Subject: Palletizing robot arm with gripper

We build end-of-line packing cells and need our own floor-mounted palletizing robot arm, complete with its gripper. We expect to sell 400 a year. It should sit in the middle of the market: price matters, but a stopped line costs our customers more.

It must carry 180 kg, gripper included, at a reach of 3,150 mm from its swing axis. A typical pick is a row of four cartons, each 320 wide, 480 deep, 320 high and up to 23 kg. They arrive pushed tight together, so only their tops are free. The load must stay level throughout, and cartons must also be released one at a time. The gripper also has to pick up an empty pallet, 800 mm across its long sides. With the stack's centre 2.3 m from the swing axis, we build from the floor to a load top of 1.8 m.

The arm must swing through a full circle, and the tool must turn at least 270 degrees each way. Top speeds are 130 degrees a second for the main movements and 300 for the tool.

Our floor plate has eight M24 threads on an 800 mm circle, in pairs 7.5 degrees either side of each diagonal. The base may cover 1,300 by 950 mm, without mating plugs. Arm and gripper together may weigh 2,100 kg. Customers own other tools, so the flange must be ISO 9409-1-200-6-M12.

Our cabinet supplies the servo drives at 400 V, plus 24 V, and there is air at 6 bar. Expect cardboard dust and splashes when the floor is cleaned. After a weekend without power, the arm must still know its position. If something is caught, staff must be able to free each axis at the arm without tools.

The designer's answer:

**What has to move, and what must not tilt**

Four cartons of 23 kg make 92 kg, which leaves 88 for the gripper; I aim for 75. A load that always stays level needs three movements to place it and one turn about the vertical. The question is what holds it level.

A motor at the wrist would have to hold 180 kg × 9.81 × 0.26 m = 459 N m. That means a second wrist drive of about 21 kg at the far end, and a load that tips if it fails. I use linkage instead. A rear rod from the frame keeps a triangular link at the elbow upright, and a forward rod from that link keeps the wrist upright. Over the whole travel the forward rod's lever about the wrist never falls below 144 mm, so the payload puts 459 / 0.144 = 3.2 kN in it. A 40 × 4 steel tube has 452 mm² and sees 7 MPa. The rear rod's least lever is 189 mm.

The upper arm could have its drive at the elbow. Motor and reducer weigh 93 kg, which at 60 degrees of lean adds 93 × 9.81 × 1.28 × sin 60° = 1.0 kN m to the lower arm's drive. The linkage that it would save gives back only part of that. So both drives sit at the shoulder, facing each other in the frame's cheeks. The left one turns the lower arm. The right one turns a 450 mm crank, which pulls the upper arm's tail through a parallel bar.

The arms are 1,280 and 1,350 long, with the shoulder 300 ahead of the swing axis and the flange 260 beyond the wrist. The bar loses its lever as the arms straighten, so the controller stops them at 160 degrees. The shoulder-to-wrist distance is then 2,590, and 300 + 2,590 + 260 gives 3,150. At the other end they stop at 20 degrees. Buffers stand one degree beyond each limit.

**Holding the arm out**

At full lean the lower arm's axis must hold about 7.7 kN m, by my mass estimate. A 30 N m motor through 171:1 at 85% gives 30 × 171 × 0.85 = 4.36 kN m. A counterweight 0.6 m behind the shoulder would need 800 kg to make up 4.7 kN m, which breaks the mass limit. A balancer with two nested compression springs does it for about 86 kg. It pulls 15.5 kN at full lean on a 301 mm lever, or 4.7 kN m. The drive's worst share comes near 60 degrees, about 3.55 kN m, so 0.8 kN m is spare. The upper arm's drive holds about 3.1 kN m against the same 4.36.

Both shoulder drives peak at 11 kN m, the reducer's limit. At 130 degrees a second their motors turn at 3,705 rpm, below their 4,000. The swing drive uses the same motor through 17 and 82 teeth and a hollow 35.61:1 reducer: 172:1, 3.13 kN m rated and 3,722 rpm. The wrist's 8 N m motor through 81:1 gives 550 N m. Gripper and cartons have about 25 kg m², so that torque reaches 300 degrees a second in about a quarter of a second.

Cycloidal reducers carry the driven axes on their own bearings, and a ball bearing on the crank supports the lower arm's right side. Twelve M16 screws hold each shoulder output by friction: 12 × 105 kN × 0.15 × 0.1 m = 18.9 kN m against 11. A diamond dowel only sets the angle, because a round one would fight the centring pilot.

**A full circle with a hard stop**

A fixed stop 96 wide and a dog 56 wide, at 352 mm radius, would take 25 degrees from the circle. So the stop pin rocks 18 degrees each way, and the dog reaches 180 degrees from both sides. In a full-speed crash, about 9.4 kJ by estimate, the pin bends at 25 kN m through 9.4 / 25 = 0.38 rad, or 22 of its 35 degrees, and is replaced. That should spare the castings, but the stress in its pocket and in the dog has still to be calculated.

**Iron where stiffness counts**

Base, frame, both arms, crank and bar are ductile iron, sand cast. At 400 a year patterns pay, and cores give closed boxes that welding would need many plates and a stress relief to match. Aluminium would need about 2.4 times the wall for equal stiffness and save little weight. At the wrist and triangular link, wall thickness follows casting more than stiffness, so those are aluminium, heat treated to T6.

The process asks for draft, 4 mm of machining stock and generous fillets. The lower arm is a box about 260 wide with 13 mm walls in the middle, thickening round the open foot and under the elbow ears. The bar pulls well to one side of the crank's web. At peak torque that is 11 / 0.45 = 24 kN square to the crank, and nearly three times as much with the arms almost folded or almost straight. The web is therefore 61 thick. In the arms and the crank, pilots and bearing seats that share an axis are ground in line. The fettler leaves the lower arm's load-bearing fillets whole. The first frame casting gets ultrasound at its thick spots: the right cheek's foot, the stop dog's root, the right rear lifting lug and the left fork pad.

**Gripping tops only**

Clamps can't get between tight cartons, so I use suction. Eight zones at 160 pitch carry three cups each, which puts six cups and two separately switched zones on every carton. At 0.6 bar a 66 mm sealed circle holds 205 N, so six hold 1,230 N against 226 N of weight. With the gripper pointing outward at full reach, the last carton hangs 3.63 m from the swing axis, and full speed throws it outward with 23 × 2.27² × 3.63 = 430 N. With friction of 0.5, the remaining 1,000 N of suction resists 500 N. That is just enough on smooth card while the tool isn't turning, but porous card will hold less. Card asks for twice the suction, so with cartons on, the controller holds the sideways pull to 0.5 × (1,230 / 2 − 226) = 195 N a carton, braking and tool turn included, and lower still while a quick lift or a braked descent adds to the 226 N. Here a steady swing alone uses that up at 87 degrees a second.

Two air cylinders swing pairs of hooks down through 83 degrees. They open to 890 mm and close under the top deck of an 800 mm pallet.

**Cables through a turning base**

Power, signals and air enter at the back of the base and rise through the hollow swing reducer. Half a turn over 0.47 m is 380 degrees a metre, too much for a jacketed power cable. The motor cores run there as loose single wires in a braid, clamped at both ends with the axis at zero. The harness then follows the inside of both arms and passes between the wrist's two stub shafts. An outside conduit loops down to the gripper, so the tool can wind 300 degrees each way.

**Building and servicing it**

The frame takes the swing reducer and is bolted to the base from below. Lower arm and crank are hoisted in together, and the shoulder reducers enter from outside. Upper arm, bar, wrist, rods and balancer follow, then harness, gripper and covers. Two jack screws hold the balancer at its pin distance while it goes on or comes off; it is changed as a unit. The price of bolting from below is that the bottom plate and the screws between base and swing reducer are reachable only with the robot off its floor plate.

**Against the brief**

- Payload: the drives hold 180 kg with 0.8 kN m spare at the worst lean. Missed in the lower arm, whose foot corners lack the fatigue margin usual for cast iron. Casting fatigue is to be tested.
- Reach: met, 3,150 mm with nothing in hand.
- Stack: met. A 1.8 m load top at 2.3 m needs the upper arm 9 degrees above level, of 20 available, and cartons on the floor there need it 49 below, of 120. A row 240 mm further out needs 14, and can be lifted only about 100 mm clear.
- Level load and single release: met by the linkage and paired zones.
- Carton grip: to be tested on the customer's card.
- Pallet: met, 890 mm opening. A row of four is 1,280 long and would overhang a 1,200 pallet by 40 at each end. Two rows side by side are 960 deep, 80 too much on each long side: which pattern and pallet will you stack?
- Swing, tool turn and speeds: met, ±180 and ±300 degrees, with every motor below its top speed. Speeds are missed with cartons on, where the grip sets the limit: does your line's rate allow that? How long harness and conduit bear that twisting is to be tested.
- Floor pattern: met, eight M24 bolts on an 800 mm circle, 7.5 degrees either side of each diagonal.
- Tool flange: met in threads, dowel and centring diameter, with 10 mm of the recess free for a solid centring spigot. Standing on the recess's floor, the heads of the tool disc's own screws would fill it to 2 mm below the face. They are sunk 8 mm into the floor, which leaves 6 mm of steel under each.
- Base: met, about 1,153 by 825 mm over sockets and stop keeper.
- Mass: 1,725 kg is my specification, but adding up the pieces gives about 1,890. Both meet 2,100; to be weighed.
- Supplies: met, with 400 V motors, 24 V boards and valves, and 6 bar air.
- Dust and splashes: drives and board bay are sealed, to be tested. Missed under the base, where the bottom plate has no gasket. The base needs an unbroken rim to seat one; how that passes the feet and the stop pin's open pocket is to be worked out. The cups also draw dust into the ejectors: unless the valve block has its own filters, the vacuum hoses need some, and the model has none yet.
- Position memory: a backup cell keeps the turn counts; to be tested.
- Freeing an axis: met while power is on, with four buttons under a flap. Missed in a power cut, because they need the cabinet's 24 V. A freed arm can sink, so it must be supported first. The brake board must release the two arm axes in short pulses, to be tested, so that an unsupported arm only creeps, but swing and tool for as long as their button is held, so that they can be pushed clear. It also needs a battery for power cuts. The length of the pulses, from the brakes' delays and the arm's fall, and the battery's size, place and charging are to be worked out.
- Stopped line: not shown. Before release I must calculate the life of reducers and bearings at your cycle rate, and the time to change a swing reducer with the robot off its floor plate. How long a stop can your customers bear?
- Price: not costed; castings, reducers and motors must first be priced at 400 a year.

The lower arm's foot corners run near their fatigue limit when all axes accelerate together. A break would drop the load, so the corners must be thickened until the sums show the margin usual for cast iron. Where they can grow, with the crank turning 5 mm beside the foot, is to be worked out.

The thicker foot corners, the rim under the base, any filters that the vacuum hoses need, and the brake board's pulses and battery are not in the model that follows. All of them hold up its release.

design.py (build123d, millimetres) builds the pieces and their assembly, and ends with product, the parts list, where each made piece names the folder of its shop programs. Its other words: bodies: what moves as one, the first standing still; joins: how the copies of a body hold; joints: a tree, each at 0 in the pose drawn; loose: taken away before the rest moves; loops: pins that close a linkage; couples: gears, screws, belts and cables; followers: pushed along until they touch; springs: their two ends; order: each copy with the way it comes from, and how far; show: about six seconds of the product at work; stands: false if it is held, hung or bolted down; mounted: what a wall, door or bench holds; slack: loose by nature, but captive; pushed: stays until it is moved on; part_of: the larger machine; yearly: how many are made in a year; spec: the ratings, loads, sizes and flows of such a product; drives: what moves each axis; tools: tool points with their payload; unit: two parts of one bought reducer or screw; harnesses: wires and cables with their ends, holds and runs, cut to length. Part 1 of 5:

FILE: design.py
"""Four-axis palletizing robot, 180 kg at 3.15 m, with a vacuum gripper for four cartons."""
import math
from collections import namedtuple
from functools import cache

from build123d import *


# Each link has x forward, y to its left and z up; the arm's pivots lie along y.

# ---------------------------------------------------------------- axes
SWING, LEAN, DROP, TURN = 40, 10.5, 28, -79
TOOL_ZERO = 90  # with axis 4 at zero the gripper lies crosswise, so that the conduit can wind as far each way
SWING_RANGE, LEAN_RANGE, DROP_RANGE, TURN_RANGE = (-180, 180), (-42, 85), (-20, 120), (-300, 300)
SHOULDER_X, SHOULDER_Z = 300, 814.5
LOWER_ARM, UPPER_ARM = 1280, 1350
TOOL_X, TOOL_Z = 260, -247  # the tool flange from the wrist pivot
CRANK = 450  # the crank, and the tail of the upper arm
REAR_X, REAR_Z, REAR_FACE = -405, 168, -345  # rear rod's pins from shoulder and elbow
TOP_X, TOP_Z, HORN_FACE = 345, 310, -125  # forward rod's pins from elbow and wrist
BALANCER_X, BALANCER_Z, BALANCER_FACE = 30, 300, 266  # balancer's lower pin from the shoulder

# ---------------------------------------------------------------- shop sizes
STOCK, DRAFT, LEAD = 4, 1.5, 1  # machining stock, least draft, lead-in chamfer
TIE_WEB = 16
COVE_SINK = 0.2  # a cove lies this far inside its wall and its ground, and so runs out into them
PRESS, SLIP, RING_FIT = 0.07, 0.04, 0.02  # on the shaft's diameter; a bearing ring's interference (k6, N7)
PILOT_FIT = 0.1  # on a milled bore that takes a bought reducer; the ground ones are H7
DIAMOND_HEAD, DIAMOND_LAND, DIAMOND_FLANK = 9.94, 2.5, 30  # of the dowels beside the reducers' pilots: across the lands, their width, slope of the flats
ZERO_PIN = 8  # with an axis at zero, a pin of this size passes through one link into the next
PITCH = {3: 0.5, 4: 0.7, 5: 0.8, 6: 1, 8: 1.25, 10: 1.5, 12: 1.75, 16: 2, 20: 2.5, 24: 3}
TAP_DRILL = {3: 2.5, 4: 3.3, 5: 4.2, 6: 5, 8: 6.8, 10: 8.5, 12: 10.2, 16: 14, 20: 17.5, 24: 21}
CLEAR = {3: 3.4, 4: 4.5, 5: 5.5, 6: 6.6, 8: 9, 10: 11, 12: 13.5, 16: 17.5, 20: 22, 24: 30}

# ---------------------------------------------------------------- base and axis 1
BASE_FRONT, BASE_BACK, BASE_HALF, BASE_RIM, BASE_SOLE = 405, -731, 392, 100, 6
FLOOR_CIRCLE, FLOOR_ANGLES, FLOOR_SEAT = 800, (37.5, 52.5), 90
BOX_FRONT, BOX_HALF, BOX_TOP = -332, 345, 252  # the connector box
PLATE_X, PLATE_Z = -712, 135  # connector plate
STOP_X, STOP_Y, STOP_Z, STOP_FACE = -40, 350, 70, 425  # pivot of the stop pin, and the outer face of its block
STOP_ROCK, STOP_THICK, STOP_TOP, STOP_PIVOT = 18, 40, 122, (20, 120)  # how far it rocks, its thickness, the top of its block, its pivot
STOP_WALL, STOP_LIP, STOP_HALF, STOP_BOSS = 56, 63, STOP_THICK / 2 + 3, 86  # half sizes of its pocket
DOG_ANGLE, DOG_R, DOG_Z, DOG_HALF = math.degrees(math.atan2(STOP_Y, STOP_X)) + 180, 365, 298, 28  # the frame's stop dog
SWING_FOOT, SWING_FACE = 225, 310  # the swing reducer's two joint faces
SWING_CARRIER, SWING_PILOT, SWING_FLANGE = 340, 384, 440
SWING_CARRIER_CIRCLE, SWING_CARRIER_BOLTS, SWING_CASE_CIRCLE, SWING_CASE_BOLTS = 260, 12, 412, 16
BOTTOM_Z, BOTTOM_D, BOTTOM_CIRCLE = 16, 650, 590  # the plate under the harness
DECK = 185  # face under the carrier's bolt heads
TUBE_D, TUBE_BORE, TUBE_TOP = 120, 110, 462  # cable tube
MODULE, GEAR_TEETH, PINION_TEETH, GEAR_Z, GEAR_WIDTH = 4, 82, 17, 392, 28
GEAR_CIRCLE, GEAR_BOLTS, GEAR_HUB = 168, 6, 184
GEAR_BEARING, GEAR_BEARING_Z, GEAR_ROOF, GEAR_SEAT = (140, 175, 18), 423, 426, 442  # a 61828 on the gear's hub slides in a bore in the chamber's roof
LEVEL_Z = 407  # the level hole of axis 1: the teeth dip 8 mm into the oil
SWING_MOTOR_R, SWING_MOTOR_ANGLE, SWING_MOTOR_Z = MODULE * (GEAR_TEETH + PINION_TEETH) / 2, 121, 458
DRAIN_R, DRAIN_ANGLE, DRAIN_Z, DRAIN_D = 152, 150, 205, 10  # axis 1 drains through the carrier and the pedestal
SYNC_R, SYNC_ANGLE, SYNC_Z, SYNC_CIRCLE, SYNC_HEIGHT = 302, 127.5, 126, 60, 112  # the calibration post of axis 1
SYNC_PIN, SYNC_BORE = 100, 86  # its pin stands in it, and is lifted into the skirt's hole

# ---------------------------------------------------------------- frame and shoulder
SKIRT_R, SKIRT_Z, SKIRT_HOLES, SKIRT_HOLE_Z = 318, 280, 24, 320
FLOOR_Z, FLOOR_TOP = 372, 455
CHEEK_IN, CHEEK_OUT, COVER_FACE, MOTOR_FACE = 205, 322, 330, 372
CHEEK_CREST = -268  # where the right cheek's outline is widest
CHEEK_HEEL, HEEL_FILLET = [(68, -262, 8), (68, -208, 20), (82, -152, 8), (124, -152, 8), (124, -262, 8)], 16  # plan of the right cheek's back, which pulls on the floor as the arm reaches out
OUTPUT_FACE, CASE_FACE, REDUCER_LENGTH = 185, 250, 140  # shoulder reducers
CARRIER_D, CASE_PILOT, CASE_FLANGE = 280, 328, 370
OUTPUT_CIRCLE, OUTPUT_BOLTS, CASE_CIRCLE, CASE_BOLTS = 200, 12, 349, 18
OUTPUT_GRIP, OUTPUT_THREAD = 124, 29  # the output screws pass through the carrier, from the motor's side
COVER_D, COVER_PILOT, COVER_CIRCLE, COVER_BOLTS, COVER_RIM = 456, 380, 424, 16, 14
BUFFER_R, BUFFER_Y, BUFFER_D, BUFFER_HEIGHT, OVERRUN = 210, 172, 60, 25, 1.5  # a lug meets its buffer 1.5 degrees past the range
LUG_R, LUG_Y, LUG_ANGLE = (150, 242), (141, 189), 20
ABUTMENT_R, ABUTMENT_LENGTH = (178, 244), 48
HOLLOW_IN, BUTTRESS_FLOOR, BUTTRESS_CORE = 227, 186, [(456, 580, 14), (506, 732, 14)]  # the right cheek's hollow runs on into the front abutment and its buttress; ends of that pocket: x, z, radius
LUG_FACES = {1: (-10, 10), -1: (-130, -25)}  # of lower arm and crank with their axes at zero: from upright, forward positive
BUFFER_ANGLES = {s: (ends[0] + LUG_FACES[s][0] - OVERRUN, ends[1] + LUG_FACES[s][1] + OVERRUN) for s, ends in ((1, LEAN_RANGE), (-1, DROP_RANGE))}
LEAN_ZERO, DROP_ZERO = (99, 253), (-248, 0)  # zero pin holes of axes 2 and 3, from the shoulder
BAY_FACE, BAY_BACK = 325, 222  # the board bay in the left cheek
GROMMET_X, GROMMET_Z, GROMMET_D, GROMMET_BORE = 135, 531, 60, 23  # its cable entry
BOARD, BOARD_INSET = 1.6, 5.5
MEASURING_BOARD, MEASURING_AT, MEASURING_SPACER = (170, 72), (268, 506), 10
BRAKE_BOARD, BRAKE_AT, BRAKE_SPACER = (150, 44), (258, 441), 80

# ---------------------------------------------------------------- motors
Motor = namedtuple("Motor", "square length flange pilot circle screw shaft reach key stator rotor journal bearing")
MAIN_MOTOR = Motor(176, 260, 18, 130, 200, 12, 32, 68, 10, 150, 90, 40, (80, 18))
WRIST_MOTOR = Motor(112, 178, 12, 95, 130, 8, 19, 42, 6, 96, 56, 25, (52, 15))
SHAFT_SHOULDER = 12

# ---------------------------------------------------------------- arms
ARM_HALF, ARM_WALL, ARM_CROWN, ARM_LAND, ARM_CORNER = 130, 13, 28, 18, 30  # the crowned front has a flat land along its crest
# lower arm: height, back, front, half width
LOWER_ROWS = [(-70, -140, 150, 130), (20, -150, 190, 130), (110, -120, 220, 130), (210, -62, 226, 130), (330, -32, 224, 130), (480, -28, 218, 130),
              (640, -26, 208, 130), (800, -22, 192, 131), (950, -24, 172, 135), (1070, -44, 150, 144), (1180, -62, 124, 149), (1285, -68, 94, 150)]
# Its walls thicken inward round the open foot, and under the ears, which the elbow's taper bearings draw together.
# From the second row to the last but one: wall of back and front, wall of the sides, inside corner radius
LOWER_WALLS = [*[(28, 20, 30)] * 3, (16, 14, 20), *[(ARM_WALL, ARM_WALL, 17)] * 2, (ARM_WALL, 15, 17), (18, 26, 22), (30, 42, 34), (36, 49, 40)]
LUG_ROOT, LUG_FILLET = 100, 12  # the stop lug grows out of the arm's rounded corner, and the side wall's load runs into it
PAD_END, PAD_WALL, PAD_FILLET = (30, 53, -22, -3), 109, 16  # the upper buffer pad's top edge props the ears: its section, the walls that it meets
FORK_WALL = 34  # behind the flat below the fork
FOOT_D, FOOT_GAP, FOOT_FACE, FOOT_FLOOR, FOOT_RIBS = 360, 92, -134, 141, 6  # the open foot, its right face, the ribbed floor of its left side
CRANK_BEARING, RING_SLIDE, RING_FLOAT = (240, 300, 28), 0.03, 1.5  # 61848 C4; the reducers locate arm and crank, so its outer ring slides in a G6 bore with end play
# Two pairs of buffers, sunk in the lower arm's back, end the angle between the arms at 19 and 161 degrees: the crank's nose meets the lower pair, the upper arm's tail the upper.
# They give 4.5 degrees, some 30 mm, before iron meets iron, and so take the loaded arm's fall with a brake released. Seats: x, z, tilt from upright
ARM_BUFFER, ARM_BUFFER_Y, ARM_SEATS = (100, 50), 52, [(-8, 436, -90), (3, 923, -70)]
EAR_IN, EAR_OUT, EAR_SEAT, EAR_R = 105, 152, 122, 78
BEAM_HALF, BEAM_WALL, TAIL_HALF, HUB_HALF, TIP_HALF = 72, 10, 92, 100, 76
WINDOWS, WINDOW_SIZE = [(85, 240, -6), (530, 176, -9)], (228, 60)  # x, z, slope
BRACKET_SPOTS, BOSS_SPOTS = [(360, 198, -8), (1138, 48, -11)], [(708, 143, -10), (1200, 37, -12)]
TAIL_HOLE, TAIL_PAD = (-270, 158), (-385, -325, 150, 168)
CLEVIS_GAP, CLEVIS_FACE, CLEVIS_BORE = 38, 70, 60
BAR_DEPTH, BAR_HALF, BAR_EYE = 90, 30, 124
LINK_IN, LINK_OUT, LINK_PARTING = -172, -362, -245
LINK_BEAD = (104, -315, 78), (296, -266, 262)  # ends of the rounded rib along its front edge
# triangular link: x, lower edge, upper edge, outer and inner face
LINK_ROWS = [(-400, 130, 206, -322, -236), (-280, 78, 238, -326, -226), (-140, 14, 262, -334, -208), (0, -36, 276, -340, -194),
             (110, 38, 288, -314, -196), (220, 146, 312, -284, -199), (340, 268, 348, -256, -202)]

# ---------------------------------------------------------------- pivots: bore, outside, width
ROD_BEARING, BAR_BEARING = (35, 72, 23), (50, 90, 23)  # 22207 and 22210
ELBOW_BEARING, WRIST_BEARING = (70, 110, 25), (50, 80, 20)  # 32014 X and 32010 X
EYE_D, EYE_WIDTH, EYE_GAP, EYE_NECK, EYE_SOCKET = 100, 60, 5, 95, 25
EYE_MIDDLE = EYE_GAP + EYE_WIDTH / 2
PIN_COLLAR, EYE_SEAL, EYE_SEAL_WIDTH, ELBOW_COLLAR = 45, 62, 7, 85
PIN_SHANK, PIN_GRIP, PIN_FIT, PIN_FLANGE, PIN_SCREW, PIN_WASHER_T = 40, 36, 0.05, (60, 3.5), 12, 10  # a screw draws each pivot pin's flange against its casting
ELBOW_COVER_CIRCLE, ELBOW_COVER_RIM, ELBOW_COVER_SEAL = 132, 5, 8.5
WRIST_COLLAR, WRIST_SPIGOT, WRIST_SPIGOT_DEPTH, TIP_GAP = 60, 48, 26, 24  # the wrist's stub shafts; the harness passes between them
ROD_D, ROD_WALL = 40, 4
CAN_D, CAN_WALL, CAN_TOP, CAN_END, CAN_LID = 220, 5, 75, 730, 12  # the balancer's cylinder, from its upper pin
SPRING_SEAT, LID_HUB = 16, 20  # thickness of the bottom lid and of the top lid
PISTON_ROD_D, PISTON_ROD, PISTON = 70, 742, 30  # rod length and piston
# The balancer's springs: wire, outside, active coils, free length. They are wound to opposite hands, pull with 6.5 kN upright and 15.5 kN at full lean, and keep the gaps of EN 13906-1 there
OUTER_SPRING, INNER_SPRING = (18, 202, 10, 820), (15, 156, 11.5, 660)
SPRING_STEP, SPRING_SPIGOTS = 8, [outside / 2 - wire - 0.5 for wire, outside, *_ in (OUTER_SPRING, INNER_SPRING)]  # two steps centre them at each end

# ---------------------------------------------------------------- wrist
WRIST_EAR_IN, WRIST_EAR_OUT, WRIST_SEAT, HORN_IN = 81, 140, 93, -88
DRUM_R, WRIST_MOTOR_Z, WRIST_CASE_Z, WRIST_OUTPUT_Z = 120, -108, -185, -221
WRIST_CARRIER, WRIST_PILOT, WRIST_FLANGE, WRIST_CASE_CIRCLE, WRIST_CASE_BOLTS = 160, 190, 222, 206, 12
WRIST_OUTPUT_CIRCLE, WRIST_OUTPUT_BOLTS = 96, 8
DISC_D, DISC_CIRCLE, DISC_BOLTS, DISC_PILOT = 250, 200, 6, 125  # ISO 9409-1-200-6-M12
TURN_ZERO_R, TURN_ZERO_ANGLE = 117, 45  # zero pin hole of axis 4, in a rib on the drum
POST_BACK, POST_FRONT, POST_FOOT, POST_TOP, POST_TIE = 275, 364, 225, 532, 425
GLAND_X, GLAND_Y, CONDUIT_D, CONDUIT_LEAN = 372, -107, 40, 45  # the upper arm and the forward rod pass on either side of the post's gland
PANEL_X, PANEL_Y, PANEL_Z = 372, 30, (25, 220)  # the connector bracket

# ---------------------------------------------------------------- gripper, from the tool flange
CARTON, CARTONS, CUP_Z, CUP_SQUEEZE = (320, 480, 320), 4, -185, 0.5
ADAPTER = (340, 420, 20)
SPAR_Y, SPAR_WIDTH, SPAR_HEIGHT, SPAR_LENGTH = 190, 40, 88, 1160
ZONE_PITCH, ZONES, ZONE_HALF, ZONE_WIDTH, ZONE_HEIGHT, CUP_PITCH = 160, 8, 217, 40, 30, 140
RAIL_LENGTH = 1200
HOOK_X, HOOK_Z, HOOK_Y, HOOK_PLATE, HOOK_SLOPE, HOOK_SHAFT = 465, -48, 318, 8, 45, 25
HOOK_CRANK, HOOK_BOLT, HOOK_CIRCLE = 124, 62, 40
RAM_X, RAM_Y, RAM_Z, RAM_STROKE = 95, -358, -12, 160  # the hooks swing 83 degrees and open to 890, to take an 800 mm EUR pallet by its long sides
RAM_EYE = 12  # ISO 15552 MP6 for bore 40, and ISO 8139 for M12 x 1.25

X, Y, Z = Vector(1, 0, 0), Vector(0, 1, 0), Vector(0, 0, 1)
ORIGIN = Vector()


# ---------------------------------------------------------------- sketch and feature helpers
def polar(r, angle):
    return r * math.cos(math.radians(angle)), r * math.sin(math.radians(angle))


def ring_of(d, count, first=0):
    return [polar(d / 2, first + 360 * k / count) for k in range(count)]


def board_holes(size):
    return [(u * (size[0] / 2 - BOARD_INSET), v * (size[1] / 2 - BOARD_INSET)) for u in (-1, 1) for v in (-1, 1)]


def closed(arcs):
    """A face from arcs (start, middle, end) or corners (point,), joined by straight lines."""
    edges = []
    for this, following in zip(arcs, arcs[1:] + arcs[:1]):
        if len(this) == 3:
            edges.append(Edge.make_three_point_arc(*this))
        if (following[0] - this[-1]).length > 1e-6:
            edges.append(Edge.make_line(this[-1], following[0]))
    face = Face(Wire(edges))
    return face if face.normal_at().Z > 0 else closed([arc[::-1] for arc in arcs[::-1]])


def outline(*corners):
    """A face through corners (u, v) or (u, v, radius)."""
    points, arcs = [Vector(*c[:2]) for c in corners], []
    for k, (corner, p) in enumerate(zip(corners, points)):
        if len(corner) < 3:
            arcs.append((p,))
            continue
        a, b = (points[k - 1] - p).normalized(), (points[(k + 1) % len(points)] - p).normalized()
        r, half = corner[2], math.acos(a.dot(b)) / 2
        arcs.append((p + a * (r / math.tan(half)), p + (a + b).normalized() * (r / math.sin(half) - r), p + b * (r / math.tan(half))))
    return closed(arcs)


def belt(*wheels):
    """A face inside a belt laid anticlockwise round circles (u, v, radius); a negative radius is a hollow."""
    ways = [math.degrees(math.atan2(b[1] - a[1], b[0] - a[0]) - math.acos((a[2] - b[2]) / math.dist(a[:2], b[:2]))) for a, b in zip(wheels, wheels[1:] + wheels[:1])]
    arcs = []
    for k, (u, v, r) in enumerate(wheels):
        sweep = (ways[k] - ways[k - 1]) % 360 - (360 if r < 0 else 0)
        arcs.append(tuple(Vector(u, v) + Vector(*polar(r, ways[k - 1] + sweep * f)) for f in (0, 0.5, 1)))
    return closed(arcs)


def disc(d, u=0, v=0):
    return Face(Wire.make_circle(d / 2, Plane((u, v, 0))))


def oblong(u0, u1, v0, v1, r=0):
    return outline(*[(u, v, r) if r else (u, v) for u, v in ((u0, v0), (u1, v0), (u1, v1), (u0, v1))])


def slot(u, v, length, width, slope=0):
    du, dv = polar((length - width) / 2, slope)
    return belt((u - du, v - dv, width / 2), (u + du, v + dv, width / 2))


def mound(face, z0, z1, draft=DRAFT, edge=0):
    """The face, in plan, raised or sunk from z0 to z1 with draft; its far edge is rounded, or chamfered if edge is negative."""
    with BuildPart() as part:
        extrude(face, abs(z1 - z0), taper=draft)
        if edge:
            (fillet if edge > 0 else chamfer)(part.faces().sort_by(Axis.Z)[-1].edges(), abs(edge))
    solid = part.part.solid()
    return (solid if z1 > z0 else solid.mirror(Plane.XY)).moved(Pos(0, 0, z0))


def pad(face, y0, y1, draft=DRAFT, edge=0):
    """The same for a face in side view (x, z), from y0 to y1."""
    return mound(face, -y0, -y1, draft, edge).moved(Rot(90, 0, 0))


def twin(face, half, draft=DRAFT, edge=0):
    """Two pads, back to back on the parting y = 0."""
    return pad(face, 0, half, draft, edge).fuse(pad(face, 0, -half, draft, edge))


def cove(face, r, place):
    """The fillet round the foot of a wall that has this plan and stands on the place."""
    foot = face.outer_wire().offset_2d(-COVE_SINK)
    with BuildPart() as part:
        extrude(Face(foot.offset_2d(r + 1)), 2, dir=-Z)
        extrude(Face(foot), r + 1, dir=Z)
        fillet(part.faces().filter_by(Plane.XY).sort_by(Axis.Z)[1].inner_wires()[0].edges(), r)
    return part.part.solid().moved(place * Pos(0, 0, -COVE_SINK))


def turned(*corners):
    """A solid about z from its half section (radius, z) or (radius, z, corner radius)."""
    return Solid.revolve(outline(*corners).moved(Rot(90, 0, 0)), 360, Axis.Z)


def facing(at, out, across=None):
    """The place whose z points along out."""
    out = Vector(out)
    return Plane(Vector(at), x_dir=across or (X if abs(out.X) < 1e-6 else Z.cross(out)), z_dir=out).location


def tie_web(x, z, slope, half, y=0):
    """A cast web across a hollow, with two holes for the strap that holds the harness"""
    across = Vector(*polar(1, slope + 90)).rotate(Axis.X, 90)
    return pad(slot(x, z, 56, TIE_WEB, slope), -half, half, 0) - [Solid.make_cylinder(8, 40, Plane(Vector(x, y + s * 26, z) - across * 20, z_dir=across)) for s in (1, -1)]


def leaning(angle):
    """The direction in side view, from upright, forward positive."""
    return Z.rotate(Axis.Y, angle)


def stop_lug(first):
    """Side view of a lug whose flanks point at the shoulder axis."""
    return outline(*[(*polar(LUG_R[k], 90 - a), 5) for k, a in ((0, first), (0, first + LUG_ANGLE), (1, first + LUG_ANGLE), (1, first))])


def sleeve(bore, d, z0, z1):
    return turned((bore / 2, z0), (d / 2, z0), (d / 2, z1), (bore / 2, z1))


# Seat: a milled round face or bore. at: middle of its floor; core: the diameter that is already open; lead: its chamfer; keep: a spigot left standing in it.
Seat = namedtuple("Seat", "at out d depth core lead keep", defaults=(0, 0, 0))
# Flat: a milled face of any outline, drawn in the plane facing(at, out).
Flat = namedtuple("Flat", "at out face depth")
# Drill: a hole from at; tap and thread: size and length of its thread; ream: finished by a reamer; sink: diameter of its countersink.
Drill = namedtuple("Drill", "at out d depth tap thread ream sink", defaults=(0, 0, False, 0))


def faced(at, out, d, core=0, depth=STOCK + 1):
    return Seat(Vector(at), out, d, depth, core)


def bored(mouth, out, d, depth, core):
    return Seat(Vector(mouth) - out * depth, out, d, depth, core, LEAD)


def drilled(at, out, d, depth):
    return Drill(Vector(at), out, d, depth)


def reamed(at, out, d, depth):
    return Drill(Vector(at), out, d, depth, ream=True)


def tapped(at, out, size, thread):
    return Drill(Vector(at), out, TAP_DRILL[size], thread + 3 * PITCH[size], size, thread)


def countersunk(at, out, size, depth):
    """For ISO 10642."""
    return Drill(Vector(at), out, CLEAR[size], depth, sink=round(2.24 * size, 1))


def zero_hole(at, out, depth=12):
    return reamed(at, out, ZERO_PIN, depth)


def pin_seat(at, out, face):
    return faced(at, out, face), bored(at, out, PIN_SHANK, PIN_GRIP + 2, 0)


def cutter(feature):
    if isinstance(feature, Flat):
        return Solid.extrude(feature.face, Z * feature.depth).moved(facing(feature.at, feature.out))
    r, deep = feature.d / 2, feature.depth
    if isinstance(feature, Seat) and feature.keep:
        k = feature.keep / 2
        mouth = [(k - feature.lead - 0.5, deep + 0.5), (k, deep - feature.lead)] if feature.lead else [(k, deep + 0.5)]
        return turned((k, 0), (r, 0), (r, deep + 0.5), *mouth).moved(facing(feature.at, feature.out))
    if isinstance(feature, Seat):
        mouth = [(r, deep - feature.lead), (r + feature.lead + 0.5, deep + 0.5), (0, deep + 0.5)] if feature.lead else [(r, deep), (0, deep)]
        return turned((0, 0), (r, 0), *mouth).moved(facing(feature.at, feature.out))
    deep += 2 * feature.ream
    wall = [(r, -feature.thread), (feature.tap / 2, -feature.thread), (feature.tap / 2, 0.5)] if feature.tap else [(r, 0.5)]
    if feature.sink:
        wall = [(r, r - feature.sink / 2), (feature.sink / 2 + 0.5, 0.5)]
    return turned((0, -deep - 0.6 * r), (r, -deep), *wall, (0, 0.5)).moved(facing(feature.at, feature.out))


def cut(*solids):
    """Takes the solids out of the part that is being built; those that lie apart go together."""
    left = [(solid, solid.bounding_box(optimal=False)) for solid in solids]
    while left:
        batch, rest = [], []
        for solid, box in left:
            (rest if any(box.overlaps(other) for _, other in batch) else batch).append((solid, box))
        add([solid for solid, _ in batch], mode=Mode.SUBTRACT)
        left = rest


def machine(*lists):
    """Takes milled and drilled features out of the part that is being built."""
    for features in lists:
        if all(isinstance(f, Drill) for f in features):
            add([cutter(f) for f in features], mode=Mode.SUBTRACT)
        else:
            cut(*map(cutter, features))


# ---------------------------------------------------------------- base
FLOOR_BOLTS = [(sx * x, sy * y) for sx in (1, -1) for sy in (1, -1) for x, y in (polar(FLOOR_CIRCLE / 2, a) for a in FLOOR_ANGLES)]
FEET = [slot(*polar(FLOOR_CIRCLE / 2 + 3, a), 170, 62, a + 90) for a in (45, 135, 225, 315)]
LID_SCREWS = [(x, y) for x in (BOX_FRONT - 62, BASE_BACK + 36) for y in (-290, -97, 97, 290)]
PLATE_SCREWS = [(y, PLATE_Z + z) for y in (-235, 0, 235) for z in (-75, 75)]
DECK_BOSSES, BOX_BOSSES = ring_of(BOTTOM_CIRCLE, 4, 45), [(-580, s * (BOX_HALF - 37)) for s in (1, -1)]
BOTTOM_SCREWS = DECK_BOSSES + BOX_BOSSES
BASE_CLAMP = (-390, 44)  # top of the web across the cable way, on which the harness is clamped
HARNESS_CLAMP, HARNESS_BORE, HARNESS_SCREWS = (59, 30, 42), 27, [(-20, 0), (20, 0)]  # DIN 3015-1 group 4
LID_OPENING = oblong(BASE_BACK + 55, BOX_FRONT - 82, -270, 270, 30)
SYNC_AT, SYNC_SCREWS = Vector(*polar(SYNC_R, SYNC_ANGLE), SYNC_Z), ring_of(SYNC_CIRCLE, 4)
DRAIN_WAY = Vector(*polar(1, DRAIN_ANGLE))
DRAIN_AT, SWING_DRAIN = DRAIN_WAY * DRAIN_R + Z * SWING_FOOT, tapped(DRAIN_WAY * 204.5 + Z * DRAIN_Z, DRAIN_WAY, 16, 16)._replace(depth=58)
BASE_MILLED = [*[Flat(ORIGIN, -Z, slot(*polar(FLOOR_CIRCLE / 2 + 3, a), 174, 66, a + 90), STOCK + 1) for a in (45, 135, 225, 315)],
               faced((0, 0, DECK), -Z, 300, TUBE_BORE), *[faced((x, y, BOTTOM_Z), -Z, 36) for x, y in BOTTOM_SCREWS],
               faced((0, 0, SWING_FOOT + 5), Z, 420, TUBE_BORE), bored((0, 0, SWING_FOOT + 5), Z, SWING_CARRIER + PILOT_FIT, 5, TUBE_BORE),
               faced(DRAIN_AT - Z * 2.3, Z, 20, depth=2.3), faced(SYNC_AT, Z, 90),
               Flat(Z * BOX_TOP, Z, oblong(BASE_BACK, BOX_FRONT - 25, -BOX_HALF + 2, BOX_HALF - 2, 10), STOCK + 1),
               *[faced((x, y, FLOOR_SEAT), Z, 52, depth=BASE_RIM - FLOOR_SEAT + 2) for x, y in FLOOR_BOLTS],
               *[faced((x, y, FLOOR_SEAT / 2 - s), Z * s, CLEAR[24], depth=FLOOR_SEAT / 2 + 1) for s in (1, -1) for x, y in FLOOR_BOLTS]]
STOP_BORE = reamed((STOP_X, STOP_FACE - 2, STOP_Z), Y, STOP_PIVOT[0], STOP_PIVOT[1] - 2)
STOP_KEEPER = tapped((STOP_X - 13, STOP_FACE - (STOP_Z + 13 - BASE_SOLE) * math.tan(math.radians(DRAFT)), STOP_Z + 13), Y.rotate(Axis.X, DRAFT), 8, 16)  # its washer laps over the pivot's end
CARRIER_HOLES = [drilled((x, y, DECK), -Z, CLEAR[16], 46) for x, y in ring_of(SWING_CARRIER_CIRCLE, SWING_CARRIER_BOLTS, 15)]
BASE_HOLES = [*CARRIER_HOLES, reamed((SWING_CARRIER_CIRCLE / 2, 0, SWING_FOOT), Z, 10, 15),
              *[tapped((x, y, BOX_TOP), Z, 6, 12) for x, y in LID_SCREWS], *[tapped((PLATE_X, y, z), -X, 6, 12) for y, z in PLATE_SCREWS],
              *[tapped((x, y, BOTTOM_Z), -Z, 6, 12) for x, y in BOTTOM_SCREWS], tapped((BASE_FRONT - 1, 0, 20), X, 12, 31),
              STOP_BORE, STOP_KEEPER, *[tapped((BASE_CLAMP[0], y, BASE_CLAMP[1] - TIE_WEB), -Z, 6, TIE_WEB + 2) for y, _ in HARNESS_SCREWS],
              *[tapped((-393, s * (BOX_HALF + 18), 175), Y * s, 20, 20) for s in (1, -1)],  # for lifting eyes
              SWING_DRAIN, *[tapped(SYNC_AT + Vector(x, y), Z, 6, 12) for x, y in SYNC_SCREWS]]
DRAIN_HOLE = [drilled(DRAIN_AT, Z, DRAIN_D, SWING_FOOT - DRAIN_Z)]


@cache
def base_skin():
    with BuildPart() as part:
        add(mound(outline((BASE_FRONT, -232, 120), (BASE_FRONT, 232, 120), (245, BASE_HALF, 120), (-440, BASE_HALF, 40), (-440, -BASE_HALF, 40), (245, -BASE_HALF, 120)), BASE_SOLE, BASE_RIM, 4, 12))
        add(turned((0, 90), (372, 90), (366, BASE_RIM - 1), (224, 128, 24), (221, 178, 12), (205, 184, 5), (203, SWING_FOOT + 5 + STOCK), (0, SWING_FOOT + 5 + STOCK)))  # deck and pedestal
        add(mound(oblong(BASE_BACK, BOX_FRONT - 30, -BOX_HALF, BOX_HALF, 30), BASE_SOLE, BOX_TOP + STOCK))
        add(mound(oblong(-380, -150, -115, 115, 30), 60, 150, 5, 22))  # roof of the cable way
        add(mound(oblong(300, BASE_FRONT - 14, -48, 48, 12), 80, 117, 5, 5))  # calibration pad
        add(mound(outline((STOP_X - 150, 300, 20), (STOP_X + 150, 300, 20), (STOP_X + 90, STOP_FACE, 30), (STOP_X - 90, STOP_FACE, 30)), BASE_SOLE, STOP_TOP, DRAFT, 6))  # stop block
        add(mound(disc(88, SYNC_AT.X, SYNC_AT.Y), BASE_RIM, SYNC_Z + STOCK, 5))
        for side in (1, -1):  # gussets
            sections = [oblong(-425 + d, -362 - d, *sorted((side * (BOX_HALF - 14 + d), side * y)), 4).moved(Pos(0, 0, z)) for z, y, d in ((90, BASE_HALF - 20, 0), (205, BOX_HALF + 14, 4), (245, BOX_HALF + 2, 6))]
            loft(sections, ruled=True)
        add([mound(foot, BASE_SOLE, -STOCK, 5) for foot in FEET])
    return part.part


@cache
def base_room():
    """The hollow under the deck, the cable way and the connector box"""
    rim = outline(*[(x, y, 20) for x, y in ((379, -145), (379, 145), (156, 368), (STOP_X + STOP_BOSS, 368), (STOP_X + STOP_BOSS, 294), (STOP_X - STOP_BOSS, 294), (STOP_X - STOP_BOSS, 368),
                                              (-158, 368), (-358, 170), (-358, -170), (-158, -368), (156, -368))])
    with BuildPart() as part:
        add(turned((0, -40), (331, -40), (333, BASE_SOLE), (329, 87, 20), (184, 116, 30), (176, DECK - STOCK, 8), (TUBE_BORE / 2 + 1, DECK - STOCK), (TUBE_BORE / 2 - 2, 290), (0, 290)))
        for face, top in ((oblong(BASE_BACK + 38, BOX_FRONT - 44, -BOX_HALF + 15, BOX_HALF - 15, 25), BOX_TOP - 20), *[(oblong(-420, -346, y, y + 170, 20), 78) for y in (-310, 140)], (oblong(-440, -100, -90, 90, 30), 130),
                          (rim, 81), (oblong(STOP_X - STOP_WALL + 2, STOP_X + STOP_WALL - 2, 290, STOP_Y, 18), 60), *[(outline((-358, s * 250, 16), (-358, s * 370, 18), (-238, s * 370, 16)), 81) for s in (1, -1)]):
            add([mound(face, BASE_SOLE, top, DRAFT, 15), mound(face, BASE_SOLE, -39)])
        add(mound(LID_OPENING, 200, 300))
        add(Solid.extrude(oblong(-215, 215, -57, 57, 15), Z * 50).moved(facing((PLATE_X + 45, 0, PLATE_Z), -X, Y)))
        add(Solid.extrude(oblong(-256, 256, -94, 94, 14), Z * 40).moved(facing((PLATE_X, 0, PLATE_Z), -X, Y)))
        cut(mound(oblong(STOP_X - STOP_BOSS + 2, STOP_X + STOP_BOSS - 2, 286, 380, 12), BASE_RIM, BOTTOM_Z + 14, DRAFT, 6), pad(slot(BASE_CLAMP[0], BASE_CLAMP[1] - TIE_WEB / 2, 56, TIE_WEB), -100, 100, 0), *[mound(disc(36, x, y), BASE_RIM, BOTTOM_Z - STOCK, 3) for x, y in DECK_BOSSES],
            *[mound(slot(x, y + math.copysign(14, y), 62, 34, 90), 50, BOTTOM_Z + 2, 3).fuse(mound(disc(28, x, y), 30, BOTTOM_Z - STOCK, 3)) for x, y in BOX_BOSSES])
    return part.part


def stop_socket():
    """The stop pin rocks in this pocket, so that axis 1 makes a whole turn; a degree further on its heel bears on the wall and its flank on the lip, and it stops the frame's dog."""
    side = [(STOP_WALL, -25), (STOP_WALL, STOP_TOP - 22), (STOP_LIP, STOP_TOP + 1), (STOP_LIP, 150)]
    return pad(outline(*[(STOP_X + s * u, *rest) for s in (1, -1) for u, *rest in side[::s]]), STOP_Y - STOP_HALF, STOP_Y + STOP_HALF, 0)


def make_base():
    with BuildPart() as part:
        add(base_skin())
        cut(base_room(), stop_socket())
        machine(BASE_MILLED, BASE_HOLES, DRAIN_HOLE)
    return part.part


# ---------------------------------------------------------------- frame
def shoulder(y, u=0, v=0):
    return Vector(SHOULDER_X + u, y, SHOULDER_Z + v)


SWING_MOTOR_AT = Vector(*polar(SWING_MOTOR_R, SWING_MOTOR_ANGLE), SWING_MOTOR_Z)
BAY_COVER = [(142, 386, 10), (362, 386, 10), (432, 566, 10), (412, 590, 10), (300, 572, 200), (170, 604, 100), (108, 655, 10), (36, 655, 10), (36, 466, 10), (142, 466, 20)]
BAY_SCREWS = [(158, 400), (350, 400), (410, 568), (300, 562), (100, 640), (50, 640), (50, 482)]
BAY_OPENING = outline((172, 412, 15), (340, 412, 15), (392, 545, 15), (200, 550, 60), (95, 620, 12), (66, 620, 12), (66, 494, 15), (172, 494, 15))
HARNESS_FOOT, TIE_MOUNTS = [(-103, -14), (-103, 14)], [(-262, 40), (-90, 296), (280, -80)]
FORK_PAD = 336
EARTH_X, EARTH_Y, EARTH_PITCH = 278, 100, 36
SWING_OIL = [tapped((x, y, FLOOR_TOP - 2), Z, 20, 26) for x, y in ((-120, -90), (140, -50))]  # filler and breather
SWING_LEVEL = tapped((-311, 0, LEVEL_Z), -X, 16, 16)._replace(depth=134)
FRAME_MILLED = [faced((0, 0, SWING_FACE), -Z, 468, SWING_PILOT - 2 * STOCK), bored((0, 0, SWING_FACE), -Z, SWING_PILOT, 32, SWING_PILOT - 2 * STOCK),
                bored((0, 0, GEAR_ROOF), -Z, GEAR_BEARING[1] + RING_SLIDE, GEAR_SEAT - GEAR_ROOF, 128),
                Flat(SWING_MOTOR_AT, Z, oblong(-110, 85, -110, 110), STOCK + 1), bored(SWING_MOTOR_AT, Z, MAIN_MOTOR.pilot, 36, MAIN_MOTOR.pilot - 2 * STOCK),
                faced((0, 0, SWING_MOTOR_Z), Z, 240, 128), bored((0, 0, SWING_MOTOR_Z), Z, 150, 12, 128),
                *[seat for s in (1, -1) for seat in (faced(shoulder(s * COVER_FACE), Y * s, COVER_D + 12, 372), bored(shoulder(s * COVER_FACE), Y * s, COVER_PILOT, COVER_FACE - CASE_FACE, 372),
                                                     faced(shoulder(s * CASE_FACE), Y * s, 376, CASE_PILOT - 2 * STOCK), bored(shoulder(s * CASE_FACE), Y * s, CASE_PILOT + PILOT_FIT, 22, CASE_PILOT - 2 * STOCK))],
                *pin_seat(shoulder(REAR_FACE, REAR_X, REAR_Z), -Y, 90), *pin_seat(shoulder(BALANCER_FACE, BALANCER_X, BALANCER_Z), Y, 76),
                *[faced(port.at, Z, 34, depth=3) for port in SWING_OIL],
                Flat(Y * BAY_FACE, Y, outline((118, -365), (455, -365), (455, -700), (15, -700), (15, -458), (118, -458)) - disc(COVER_D + 8, SHOULDER_X, -SHOULDER_Z), STOCK + 1)]
SWING_CASE_HOLES = [tapped((x, y, SWING_FACE), -Z, 12, 26) for x, y in ring_of(SWING_CASE_CIRCLE, SWING_CASE_BOLTS)]
BUFFER_HOLES = [tapped(shoulder(s * BUFFER_Y) + leaning(a) * BUFFER_R + leaning(a + 90 * e) * BUFFER_HEIGHT, leaning(a - 90 * e), 12, 22) for s in (1, -1) for e, a in zip((-1, 1), BUFFER_ANGLES[s])]
FRAME_PIN_HOLES = [countersunk(shoulder(-250, REAR_X, REAR_Z), Y, PIN_SCREW, 58), countersunk(shoulder(CHEEK_IN, BALANCER_X, BALANCER_Z), -Y, PIN_SCREW, 24)]
LUG_BOSS = (SHOULDER_X + LEAN_ZERO[0], SHOULDER_Z + LEAN_ZERO[1])
FRAME_ZERO_HOLES = [zero_hole((SYNC_AT.X, SYNC_AT.Y, SKIRT_Z), -Z), zero_hole(shoulder(BALANCER_FACE, *LEAN_ZERO), Y, BALANCER_FACE - CHEEK_IN), zero_hole(shoulder(-CHEEK_OUT, *DROP_ZERO), -Y, 74)]
FRAME_HOLES = [*SWING_CASE_HOLES, *BUFFER_HOLES, *SWING_OIL, SWING_LEVEL, *FRAME_PIN_HOLES, *FRAME_ZERO_HOLES, tapped((12, CHEEK_OUT - 4, 625), Y, 12, 18),
               *[tapped(SWING_MOTOR_AT + Vector(x, y), Z, 12, 20) for x, y in ring_of(MAIN_MOTOR.circle, 4, 45)],
               *[tapped((x, y, SWING_MOTOR_Z), Z, 8, 16) for x, y in HARNESS_FOOT], *[tapped((x, y, FLOOR_TOP), Z, 6, 10) for x, y in TIE_MOUNTS],
               *[tapped((EARTH_X + s * EARTH_PITCH, EARTH_Y - 24, FLOOR_TOP), Z, 6, 10) for s in (1, -1)],
               *[tapped(shoulder(s * CASE_FACE, u, v), Y * s, 12, 26) for s in (1, -1) for u, v in ring_of(CASE_CIRCLE, CASE_BOLTS)],
               *[tapped(shoulder(s * COVER_FACE, u, v), Y * s, 8, 20) for s in (1, -1) for u, v in ring_of(COVER_CIRCLE, COVER_BOLTS, 180 / COVER_BOLTS)],
               *[tapped((x + u, BAY_BACK, z + v), Y, 4, 10) for size, (x, z) in ((MEASURING_BOARD, MEASURING_AT), (BRAKE_BOARD, BRAKE_AT)) for u, v in board_holes(size)],
               *[tapped((x, BAY_FACE, z), Y, 6, 14) for x, z in BAY_SCREWS], *[tapped((45, s * FORK_PAD, 412), Y * s, 24, 30) for s in (1, -1)],
               *[tapped((x, y, SKIRT_HOLE_Z), Vector(x, y).normalized(), 12, 16) for x, y in ring_of(2 * SKIRT_R + 10, SKIRT_HOLES) if math.dist((x, y), polar(SKIRT_R, DOG_ANGLE)) > 60]]


@cache
def frame_skin():
    head = (SHOULDER_X + 22, SHOULDER_Z - 10, 262)
    with BuildPart() as part:
        add(mound(outline((440, -312, 70), (440, 308, 90), (-175, 316, 60), (-312, 170, 90), (-312, -170, 90), (-175, -316, 60)), FLOOR_Z, FLOOR_TOP, DRAFT, 12))
        add(pad(belt((50, 330, 60), (366, 330, 60), head, (50, 635, 60)), CHEEK_IN, CHEEK_OUT - 6, 11, 30))
        horn = (SHOULDER_X + REAR_X, SHOULDER_Z + REAR_Z, 56)
        right = belt((105, 330, 45), (385, 330, 45), head, horn, (-95, 700, -150))
        add([pad(right, CHEEK_CREST, -CHEEK_OUT, 10, 30), pad(right, CHEEK_CREST, -250, 3, 12)])
        add(pad(belt((110, 330, 42), (380, 330, 42), (head[0] - 2, head[1] + 2, 252)), -262, -CHEEK_IN, 0, 6))
        split(bisect_by=Plane.XY.offset(FLOOR_Z))
        for s in (1, -1):
            add(pad(outline((66, 400, 25), (436, 400, 25), (500, 596, 25), (70, 596, 25)), s * (CHEEK_IN + 5), s * 152, 14, 8))  # haunch
            add(pad(disc(COVER_D + 4, SHOULDER_X, SHOULDER_Z), s * 285, s * (COVER_FACE + STOCK)))
            for e, angle in zip((1, -1), BUFFER_ANGLES[s]):  # abutments behind the buffers
                seat = oblong(*ABUTMENT_R, *sorted((e * BUFFER_HEIGHT, e * (BUFFER_HEIGHT + ABUTMENT_LENGTH))), 3)
                add(pad(seat.moved(Pos(SHOULDER_X, SHOULDER_Z) * Rot(0, 0, 90 - angle)), s * (CHEEK_IN + 5), s * LUG_Y[0], 0))
            add(pad(outline((420, 572, 16), (494, 572, 16), (540, 738, 16), (472, 738, 16)), s * (CHEEK_IN + 5), s * 156, 8, 5))  # buttress under the front abutment
            add(pad(oblong(-130, 112, FLOOR_Z + 8, FLOOR_TOP - 9, 12), s * 290, s * FORK_PAD, 3, 5))  # fork lift pad
            add(pad(oblong(500, 565, 833, 899, 22), s * 212, s * 308, 0, 6))  # lifting eye
            add(pad(oblong(-272, -150, FLOOR_Z + 6, FLOOR_Z + 54, 8), s * 284, s * 304, 0))  # lifting lug
        add(cove(outline(*CHEEK_HEEL), HEEL_FILLET, Pos(0, 0, FLOOR_TOP)))
        add(pad(outline(*BAY_COVER), 270, BAY_FACE + STOCK, 0))
        add([pad(oblong(-10, 34, 602, 648, 6), 240, CHEEK_OUT - 4, 0), pad(oblong(14, 76, 668, 712, 6), 240, CHEEK_OUT - 4, 0)])  # boss for a cable clip, pad for the rating plate
        add(pad(disc(82, *horn[:2]), -290, REAR_FACE - STOCK, 3))
        lug = (SHOULDER_X + BALANCER_X, SHOULDER_Z + BALANCER_Z)
        add(pad(belt((250, 1010, 30), (455, 1020, 30), (418, 1108, -35), (*lug, 46)), CHEEK_IN, BALANCER_FACE - 4, 2, 6))
        add([pad(disc(68, *lug), 240, BALANCER_FACE + STOCK, 3), pad(disc(32, *LUG_BOSS), CHEEK_IN + 5, BALANCER_FACE, 2)])
        add(turned(*section((0, SKIRT_Z), (SKIRT_R - 2, SKIRT_Z, 2.5), (SKIRT_R, FLOOR_Z + 1), (SKIRT_R - 1, FLOOR_Z + 4), (0, FLOOR_Z + 4))))
        add([mound(outline((306, -27), (SKIRT_R + 6, -18), (SKIRT_R + 6, 18), (306, 27)), FLOOR_Z + 2, SKIRT_Z + 5).moved(Rot(0, 0, 360 * k / SKIRT_HOLES)) for k in range(SKIRT_HOLES)])
        dog = [(304, DOG_HALF + 22), (SKIRT_R + 8, DOG_HALF, 12), (DOG_R, DOG_HALF, 6)]
        add(mound(outline(*[(u, s * v, *r) for s in (1, -1) for u, v, *r in dog[::s]]), FLOOR_Z + 3, DOG_Z).moved(Rot(0, 0, DOG_ANGLE)))
        add([mound(face, 440, SWING_MOTOR_Z + STOCK, 5) for face in (oblong(-92, 86, -92, 92, 12).moved(Pos(*polar(SWING_MOTOR_R, SWING_MOTOR_ANGLE))), disc(238))])
    return part.part


@cache
def underside_rooms():
    """The gear chamber, the hollow of the skirt and the pockets in the floor"""
    pilot = SWING_PILOT / 2 - STOCK
    dog_ribs = [pad(outline((222, 370), (222, SWING_FACE + 6), (262, SWING_FACE + 6), (300, DOG_Z - 4), (300, 370)), v - 8, v + 8, 0).moved(Rot(0, 0, DOG_ANGLE)) for v in (-36, 36)]
    seat = GEAR_BEARING[1] / 2 - STOCK
    return [turned(*section((0, 240), (282, 240), (284, SKIRT_Z), (294, SKIRT_Z + 10), (290, 366, 9), (236, 366, 9), (230, SWING_FACE - STOCK), (pilot, SWING_FACE - STOCK), (pilot, SWING_FACE + 33),
                            (pilot - 6, SWING_FACE + 41), (pilot - 8, GEAR_ROOF, 6), (seat, GEAR_ROOF), (seat, GEAR_SEAT - 2), (65, GEAR_SEAT - 2), (63, 480), (0, 480))) - dog_ribs,
            mound(disc(MAIN_MOTOR.pilot - 2 * STOCK, *polar(SWING_MOTOR_R, SWING_MOTOR_ANGLE)), 465, 380, 0, -4), mound(disc(54, *polar(SWING_MOTOR_R, SWING_MOTOR_ANGLE)), 400, 366, 0, -4),
            *[mound(face, 360, 434, 3, -7) for face in (outline((180, -294, 12), (416, -290, 50), (416, 200, 16), (272, 200, 16), (340, 60, 60), (340, -100, 60)), outline((-20, 215, 16), (62, 215, 16), (62, 268, 16), (-20, 282, 16)))],
            mound(slot(172, 180, 60, 40, -37), 360, 420, 3, -7), mound(slot(*polar(285, SWING_MOTOR_ANGLE - 2), 150, 24, SWING_MOTOR_ANGLE + 88), 360, 420, 3, -4),
            turned(*section((240, 350), (288, 350), (286, 434, 7), (242, 434, 7))) - [mound(face, 300, 500, 0) for face in (outline((0, 0), (420, 420), (-100, 600), (-460, 400)), oblong(-320, -200, -16, 16))]]

@cache
def cheek_rooms(s):
    """Reducer bore, lifting eyes and the pockets on the inner face of the left (1) or right (-1) cheek."""
    bore = CASE_PILOT / 2 - STOCK
    return [turned((0, 195), (bore + 6, 195), (bore + 5, CASE_FACE - 21), (bore, CASE_FACE - 20), (bore, CASE_FACE + STOCK), (186, CASE_FACE + STOCK), (186, 345), (0, 345)).moved(facing(shoulder(0), Y * s, Z)),
            pad(oblong(524, 552, 846, 886, 10), s * 195, s * 345, 0), pad(disc(26, -240, FLOOR_Z + 30), s * 275, s * 312, 0),
            *[pad(slot(*polar(232, a), length, 30, a + 90).moved(Pos(SHOULDER_X, SHOULDER_Z)), s * 195, s * 262, 3, -5) for a, length in ((36, 110), (-1.5, 42))],
            *[pad(outline((-76, 1012, 20), (-72, 944, 20), (75, 850, 20), (150, 1030, 20)), -240, -286, 5, -7)] * (s < 0)]


@cache
def cheek_hollow(s):
    """The hollow of a cheek with its openings: the board bay on the left, a cable way on the right."""
    ring = pad(disc(444, SHOULDER_X, SHOULDER_Z), s * 200, s * 320, 6)
    if s > 0:
        return [pad(outline((85, 395, 22), (418, 395, 22), (548, 770, 22), (62, 770, 22), (15, 640, 40), (15, 462, 22), (85, 462, 22)), BAY_BACK, 292, 11) - ring,
                pad(BAY_OPENING, 410, BAY_BACK, 0), turned((0, -10), (GROMMET_D / 2, -10), (GROMMET_D / 2, 22), (45, 135), (0, 135)).moved(facing((GROMMET_X, BAY_BACK, GROMMET_Z), -Y))]
    return [pad(outline((92, 456, 20), (436, 456, 20), (545, 770, 20), (92, 770, 20)), -HOLLOW_IN, -298, 3) - ring, pad(belt(*BUTTRESS_CORE), -HOLLOW_IN, -BUTTRESS_FLOOR, 3, 6),
            pad(outline((130, 472, 25), (405, 472, 25), (435, 566, 25), (140, 566, 25)), -140, -260, 3), pad(slot(305, 530, 76, 48), -280, -410, 0)]


@cache
def frame_casting():
    with BuildPart() as part:
        add(frame_skin())
        cut(*underside_rooms(), *cheek_rooms(1), *cheek_rooms(-1), *cheek_hollow(1), *cheek_hollow(-1))
    return part.part


def make_frame():
    with BuildPart() as part:
        add(frame_casting())
        machine(FRAME_MILLED, FRAME_HOLES)
    return part.part


# ---------------------------------------------------------------- shoulder cover, z outward from its joint face
COVER_PAD = MOTOR_FACE - COVER_FACE
COVER_SCREWS = ring_of(COVER_CIRCLE, COVER_BOLTS, 180 / COVER_BOLTS)
OIL_SPOTS, OIL_FACE = [polar(166, a) for a in (-90, 90, 157.5)], 34  # drain, filler, level
COVER_MILLED = [faced((0, 0, -6), -Z, 396, 340), Seat(ORIGIN, -Z, COVER_D + 10, 6, lead=LEAD, keep=COVER_PILOT - SLIP - PILOT_FIT), Seat(Z * 2.3, -Z, 397, 2.3, keep=389),
                faced((0, 0, COVER_PAD), Z, 264, MAIN_MOTOR.pilot - 2 * STOCK), bored((0, 0, COVER_PAD), Z, MAIN_MOTOR.pilot, 28, MAIN_MOTOR.pilot - 2 * STOCK - 2),
                *[faced((x, y, COVER_RIM), Z, 26, depth=16) for x, y in COVER_SCREWS], *[faced((x, y, OIL_FACE), Z, 44) for x, y in OIL_SPOTS]]
COVER_HOLES = [*[drilled((x, y, COVER_RIM), Z, CLEAR[8], 20) for x, y in COVER_SCREWS],
               *[tapped((x, y, COVER_PAD), Z, 12, 20) for x, y in ring_of(MAIN_MOTOR.circle, 4, 45)], *[tapped((x, y, OIL_FACE), Z, 20, 28) for x, y in OIL_SPOTS]]


@cache
def cover_skin():
    hole, r = MAIN_MOTOR.pilot / 2 - STOCK, COVER_D / 2
    dip = mound(oblong(r - 17, r + 12, -23, 23, 8), 32, COVER_RIM, 12, 2)
    with BuildPart() as part:
        add(turned((hole - 1, 18), (172, 12, 8), (176, -10), (193, -10), (194, -STOCK), (r, -STOCK), (r - 2, 22, 7), (132, 34, 6), (127, COVER_PAD + STOCK), (hole, COVER_PAD + STOCK)))
        with PolarLocations(0, COVER_BOLTS):  # the rim is sunk between the screws
            add(dip, mode=Mode.SUBTRACT)
        add([mound(disc(40, x, y), 20, OIL_FACE + STOCK, 5) for x, y in OIL_SPOTS])
        add([mound(disc(34, x, y), 22, 8, 10, 3) for x, y in ring_of(MAIN_MOTOR.circle, 4, 45)])  # keep the motor's screws out of the oil
    return part.part


def make_shoulder_cover():
    with BuildPart() as part:
        add(cover_skin())
        machine(COVER_MILLED, COVER_HOLES)
    return part.part


# ---------------------------------------------------------------- lower arm, from the shoulder axis
def lower_loft(rows, walls):
    sections = []
    for (z, back, front, half), (wall, side_wall, r) in zip(rows, walls):
        back, front, half = back + wall, front - wall, half - side_wall
        side = [(front - 4, ARM_LAND), (front - ARM_CROWN * half / ARM_HALF, half, r), (back + 8, half, r)]
        sections.append(outline((front - 3.4, 0), *side, (back, 0), *[(u, -v, *rest) for u, v, *rest in side[::-1]]).moved(Pos(0, 0, z)).outer_wire())
    return Solid.make_loft(sections)


def fork_flat(wall=0):
    """What the flat below the fork takes off the arm's crowned front."""
    return Solid.extrude(outline((0, 0), (-5, 170), (90, 170), (90, -170), (-5, -170)).moved(Pos(213 - wall, 0, 804)), Vector(-143, 0, 506))


OUTPUT_SCREWS = ring_of(OUTPUT_CIRCLE, OUTPUT_BOLTS, 15)
LOWER_TIES = [(56, 300), (90, 820)]  # webs across the arm, to which the harness is tied
LOWER_ARM_MILLED = [faced((0, OUTPUT_FACE + 5, 0), Y, 330, 60), bored((0, OUTPUT_FACE + 5, 0), Y, CARRIER_D, 5, 60),
                    faced((0, FOOT_FACE, 0), -Y, 366, 280), bored((0, FOOT_FACE, 0), -Y, CRANK_BEARING[1] + RING_SLIDE, CRANK_BEARING[2] + RING_FLOAT, 280),
                    *[seat for s in (1, -1) for seat in (faced((0, s * EAR_OUT, LOWER_ARM), Y * s, 2 * EAR_R + 6, 88), bored((0, s * EAR_OUT, LOWER_ARM), Y * s, ELBOW_BEARING[1] - RING_FIT, EAR_OUT - EAR_SEAT, 88),
                                                         bored((0, s * EAR_SEAT, LOWER_ARM), Y * s, 100, EAR_SEAT - EAR_IN + 1, 88))]]
LOCK_BOSS = (-28, 345)  # a screw here locks the arm for service
ELBOW_COVER_SCREWS = ring_of(ELBOW_COVER_CIRCLE, 4, 45)
ELBOW_NIPPLES = [tapped((0, s * (EAR_SEAT - 2), LOWER_ARM + EAR_R - 1), Z, 6, 8) for s in (1, -1)]  # grease enters between seal and bearing
GREASE_WAYS = [drilled(nipple.at, Z, 3, 28) for nipple in ELBOW_NIPPLES]
ARM_BUFFER_HOLES = [tapped(Vector(x, s * ARM_BUFFER_Y, z) - leaning(tilt) * ARM_BUFFER_Y * math.tan(math.radians(DRAFT)), leaning(tilt).rotate(Axis(ORIGIN, leaning(tilt - 90)), s * DRAFT), 12, 30)
                    for x, z, tilt in ARM_SEATS for s in (1, -1)]
LOWER_ARM_HOLES = [*[tapped((x, OUTPUT_FACE, z), Y, 16, OUTPUT_THREAD) for x, z in OUTPUT_SCREWS], reamed((OUTPUT_CIRCLE / 2, OUTPUT_FACE, 0), Y, 10, 15), tapped((LOCK_BOSS[0], ARM_HALF + 12, LOCK_BOSS[1]), Y, 16, 30),
                   *ELBOW_NIPPLES, *[tapped((x, s * EAR_OUT, LOWER_ARM + z), Y * s, 5, 13) for s in (1, -1) for x, z in ELBOW_COVER_SCREWS],
                   *ARM_BUFFER_HOLES, zero_hole((LEAN_ZERO[0], LUG_Y[1], LEAN_ZERO[1]), Y)]


def buffer_pads(half):
    """The back wall, sunk and thickened under each pair of buffers"""
    faces = outline((62, 24), (56, 0, 4), (-56, 0, 4), (-62, 24), (-90, 24), (-66, -24, 20), (66, -24, 20), (90, 24)), outline((56, 0, 4), (-58, 0, 4), (-76, -12, 4), (-40, -26, 20), (56, -24, 6))
    return [twin(face.moved(Pos(x, z) * Rot(0, 0, -tilt)), half) for face, (x, z, tilt) in zip(faces, ARM_SEATS)]


def pad_coves():
    """The fillets between the upper pad's top edge and the side walls"""
    x, z, tilt = ARM_SEATS[1]
    left = cove(oblong(*PAD_END, 4).moved(Pos(x, z) * Rot(0, 0, -tilt)), PAD_FILLET, facing(Y * PAD_WALL, -Y))
    return left, left.mirror(Plane.XZ)


@cache
def lower_arm_skin():
    with BuildPart() as part:
        add(lower_loft(LOWER_ROWS, [(0, 0, ARM_CORNER)] * len(LOWER_ROWS)))
        add(pad(stop_lug(LUG_FACES[1][0]), LUG_ROOT, LUG_Y[1], 1))
        fillet(part.edges(Select.NEW), LUG_FILLET)
        cut(fork_flat())
        add(pad(disc(46, *LOCK_BOSS), 0, ARM_HALF + 12, edge=3).fuse(pad(disc(46, *LOCK_BOSS), 0, -20, edge=14)))
        add([pad(disc(FOOT_D), 0, FOOT_FACE - STOCK), pad(disc(FOOT_D), 0, ARM_HALF + 8, edge=6)])
        add(pad(disc(324), ARM_HALF, OUTPUT_FACE + 5 + STOCK))
        add(pad(disc(34, *LEAN_ZERO), ARM_HALF - 8, LUG_Y[1], 5))
        add(twin(disc(2 * EAR_R + 4, 0, LOWER_ARM), EAR_OUT + STOCK))
    return part.part


@cache
def lower_arm_room():
    with BuildPart() as part:
        add(lower_loft(LOWER_ROWS[1:-1], LOWER_WALLS))
        cut(fork_flat(FORK_WALL))
        cut(pad(disc(FOOT_D), FOOT_FACE, -FOOT_GAP, 5, 6))  # a boss carries the crank bearing's whole width all round
        add(twin(outline((-230, -230, 30), (270, -230, 30), (270, 95, 30), (60, 120, 100), (10, 218, 30), (-230, 218, 30)), FOOT_GAP, 3, 24))
        add(twin(outline((170, 1150, 20), (170, 1400, 20), (-130, 1400, 20), (-130, 868, 20), (0, 868, 20), (44, 990, 20), (52, 1150, 20)), EAR_IN, DRAFT, 14))
        add(twin(outline((-190, 190, 20), (-120, 190, 20), (-100, 374, 20), (ARM_SEATS[0][0] + 18, 374, 8), (ARM_SEATS[0][0] + 18, 502, 8), (-190, 502, 20)), EAR_IN + 6, DRAFT, 4))  # pocket of the lower buffers
        add([pad(disc(286), -60, -190), pad(disc(256), 60, FOOT_FLOOR, 5, 8), twin(disc(98, 0, LOWER_ARM), 200)])
        cut(*[pad(slot(*polar(88, a), 100, 14, a), FOOT_FLOOR + 2, FOOT_FLOOR - 20, 5) for a in range(0, 360, 360 // FOOT_RIBS)], pad(disc(98), FOOT_FLOOR + 2, FOOT_FLOOR - 26, 5))
        add(pad(disc(66), 100, 240))
        cut(*[tie_web(x, z, 90, ARM_HALF) for x, z in LOWER_TIES], *buffer_pads(ARM_HALF - 4), *pad_coves())
    return part.part


def make_lower_arm():
    with BuildPart() as part:
        add(lower_arm_skin())
        cut(lower_arm_room())
        machine(LOWER_ARM_MILLED, LOWER_ARM_HOLES, GREASE_WAYS)
    return part.part


# ---------------------------------------------------------------- crank, from the shoulder axis; its pin lies along -x
CRANK_BACK, CRANK_PARTING, CRANK_FACE, CRANK_HUB_END = 5 - CHEEK_IN, -165, FOOT_FACE - 5, FOOT_FACE + CRANK_BEARING[2] + 2
# The neck from web to clevis: x, right and left side, lower and upper edge
CRANK_ROWS = [(-182, -186, -141, -100, -34), (-240, -188, -88, -104, 2), (-295, -186, -16, -102, 32), (-345, -154, 58, -104, 42), (-400, -98, 69, -94, 46), (-455, -70, 70, -52, 48)]
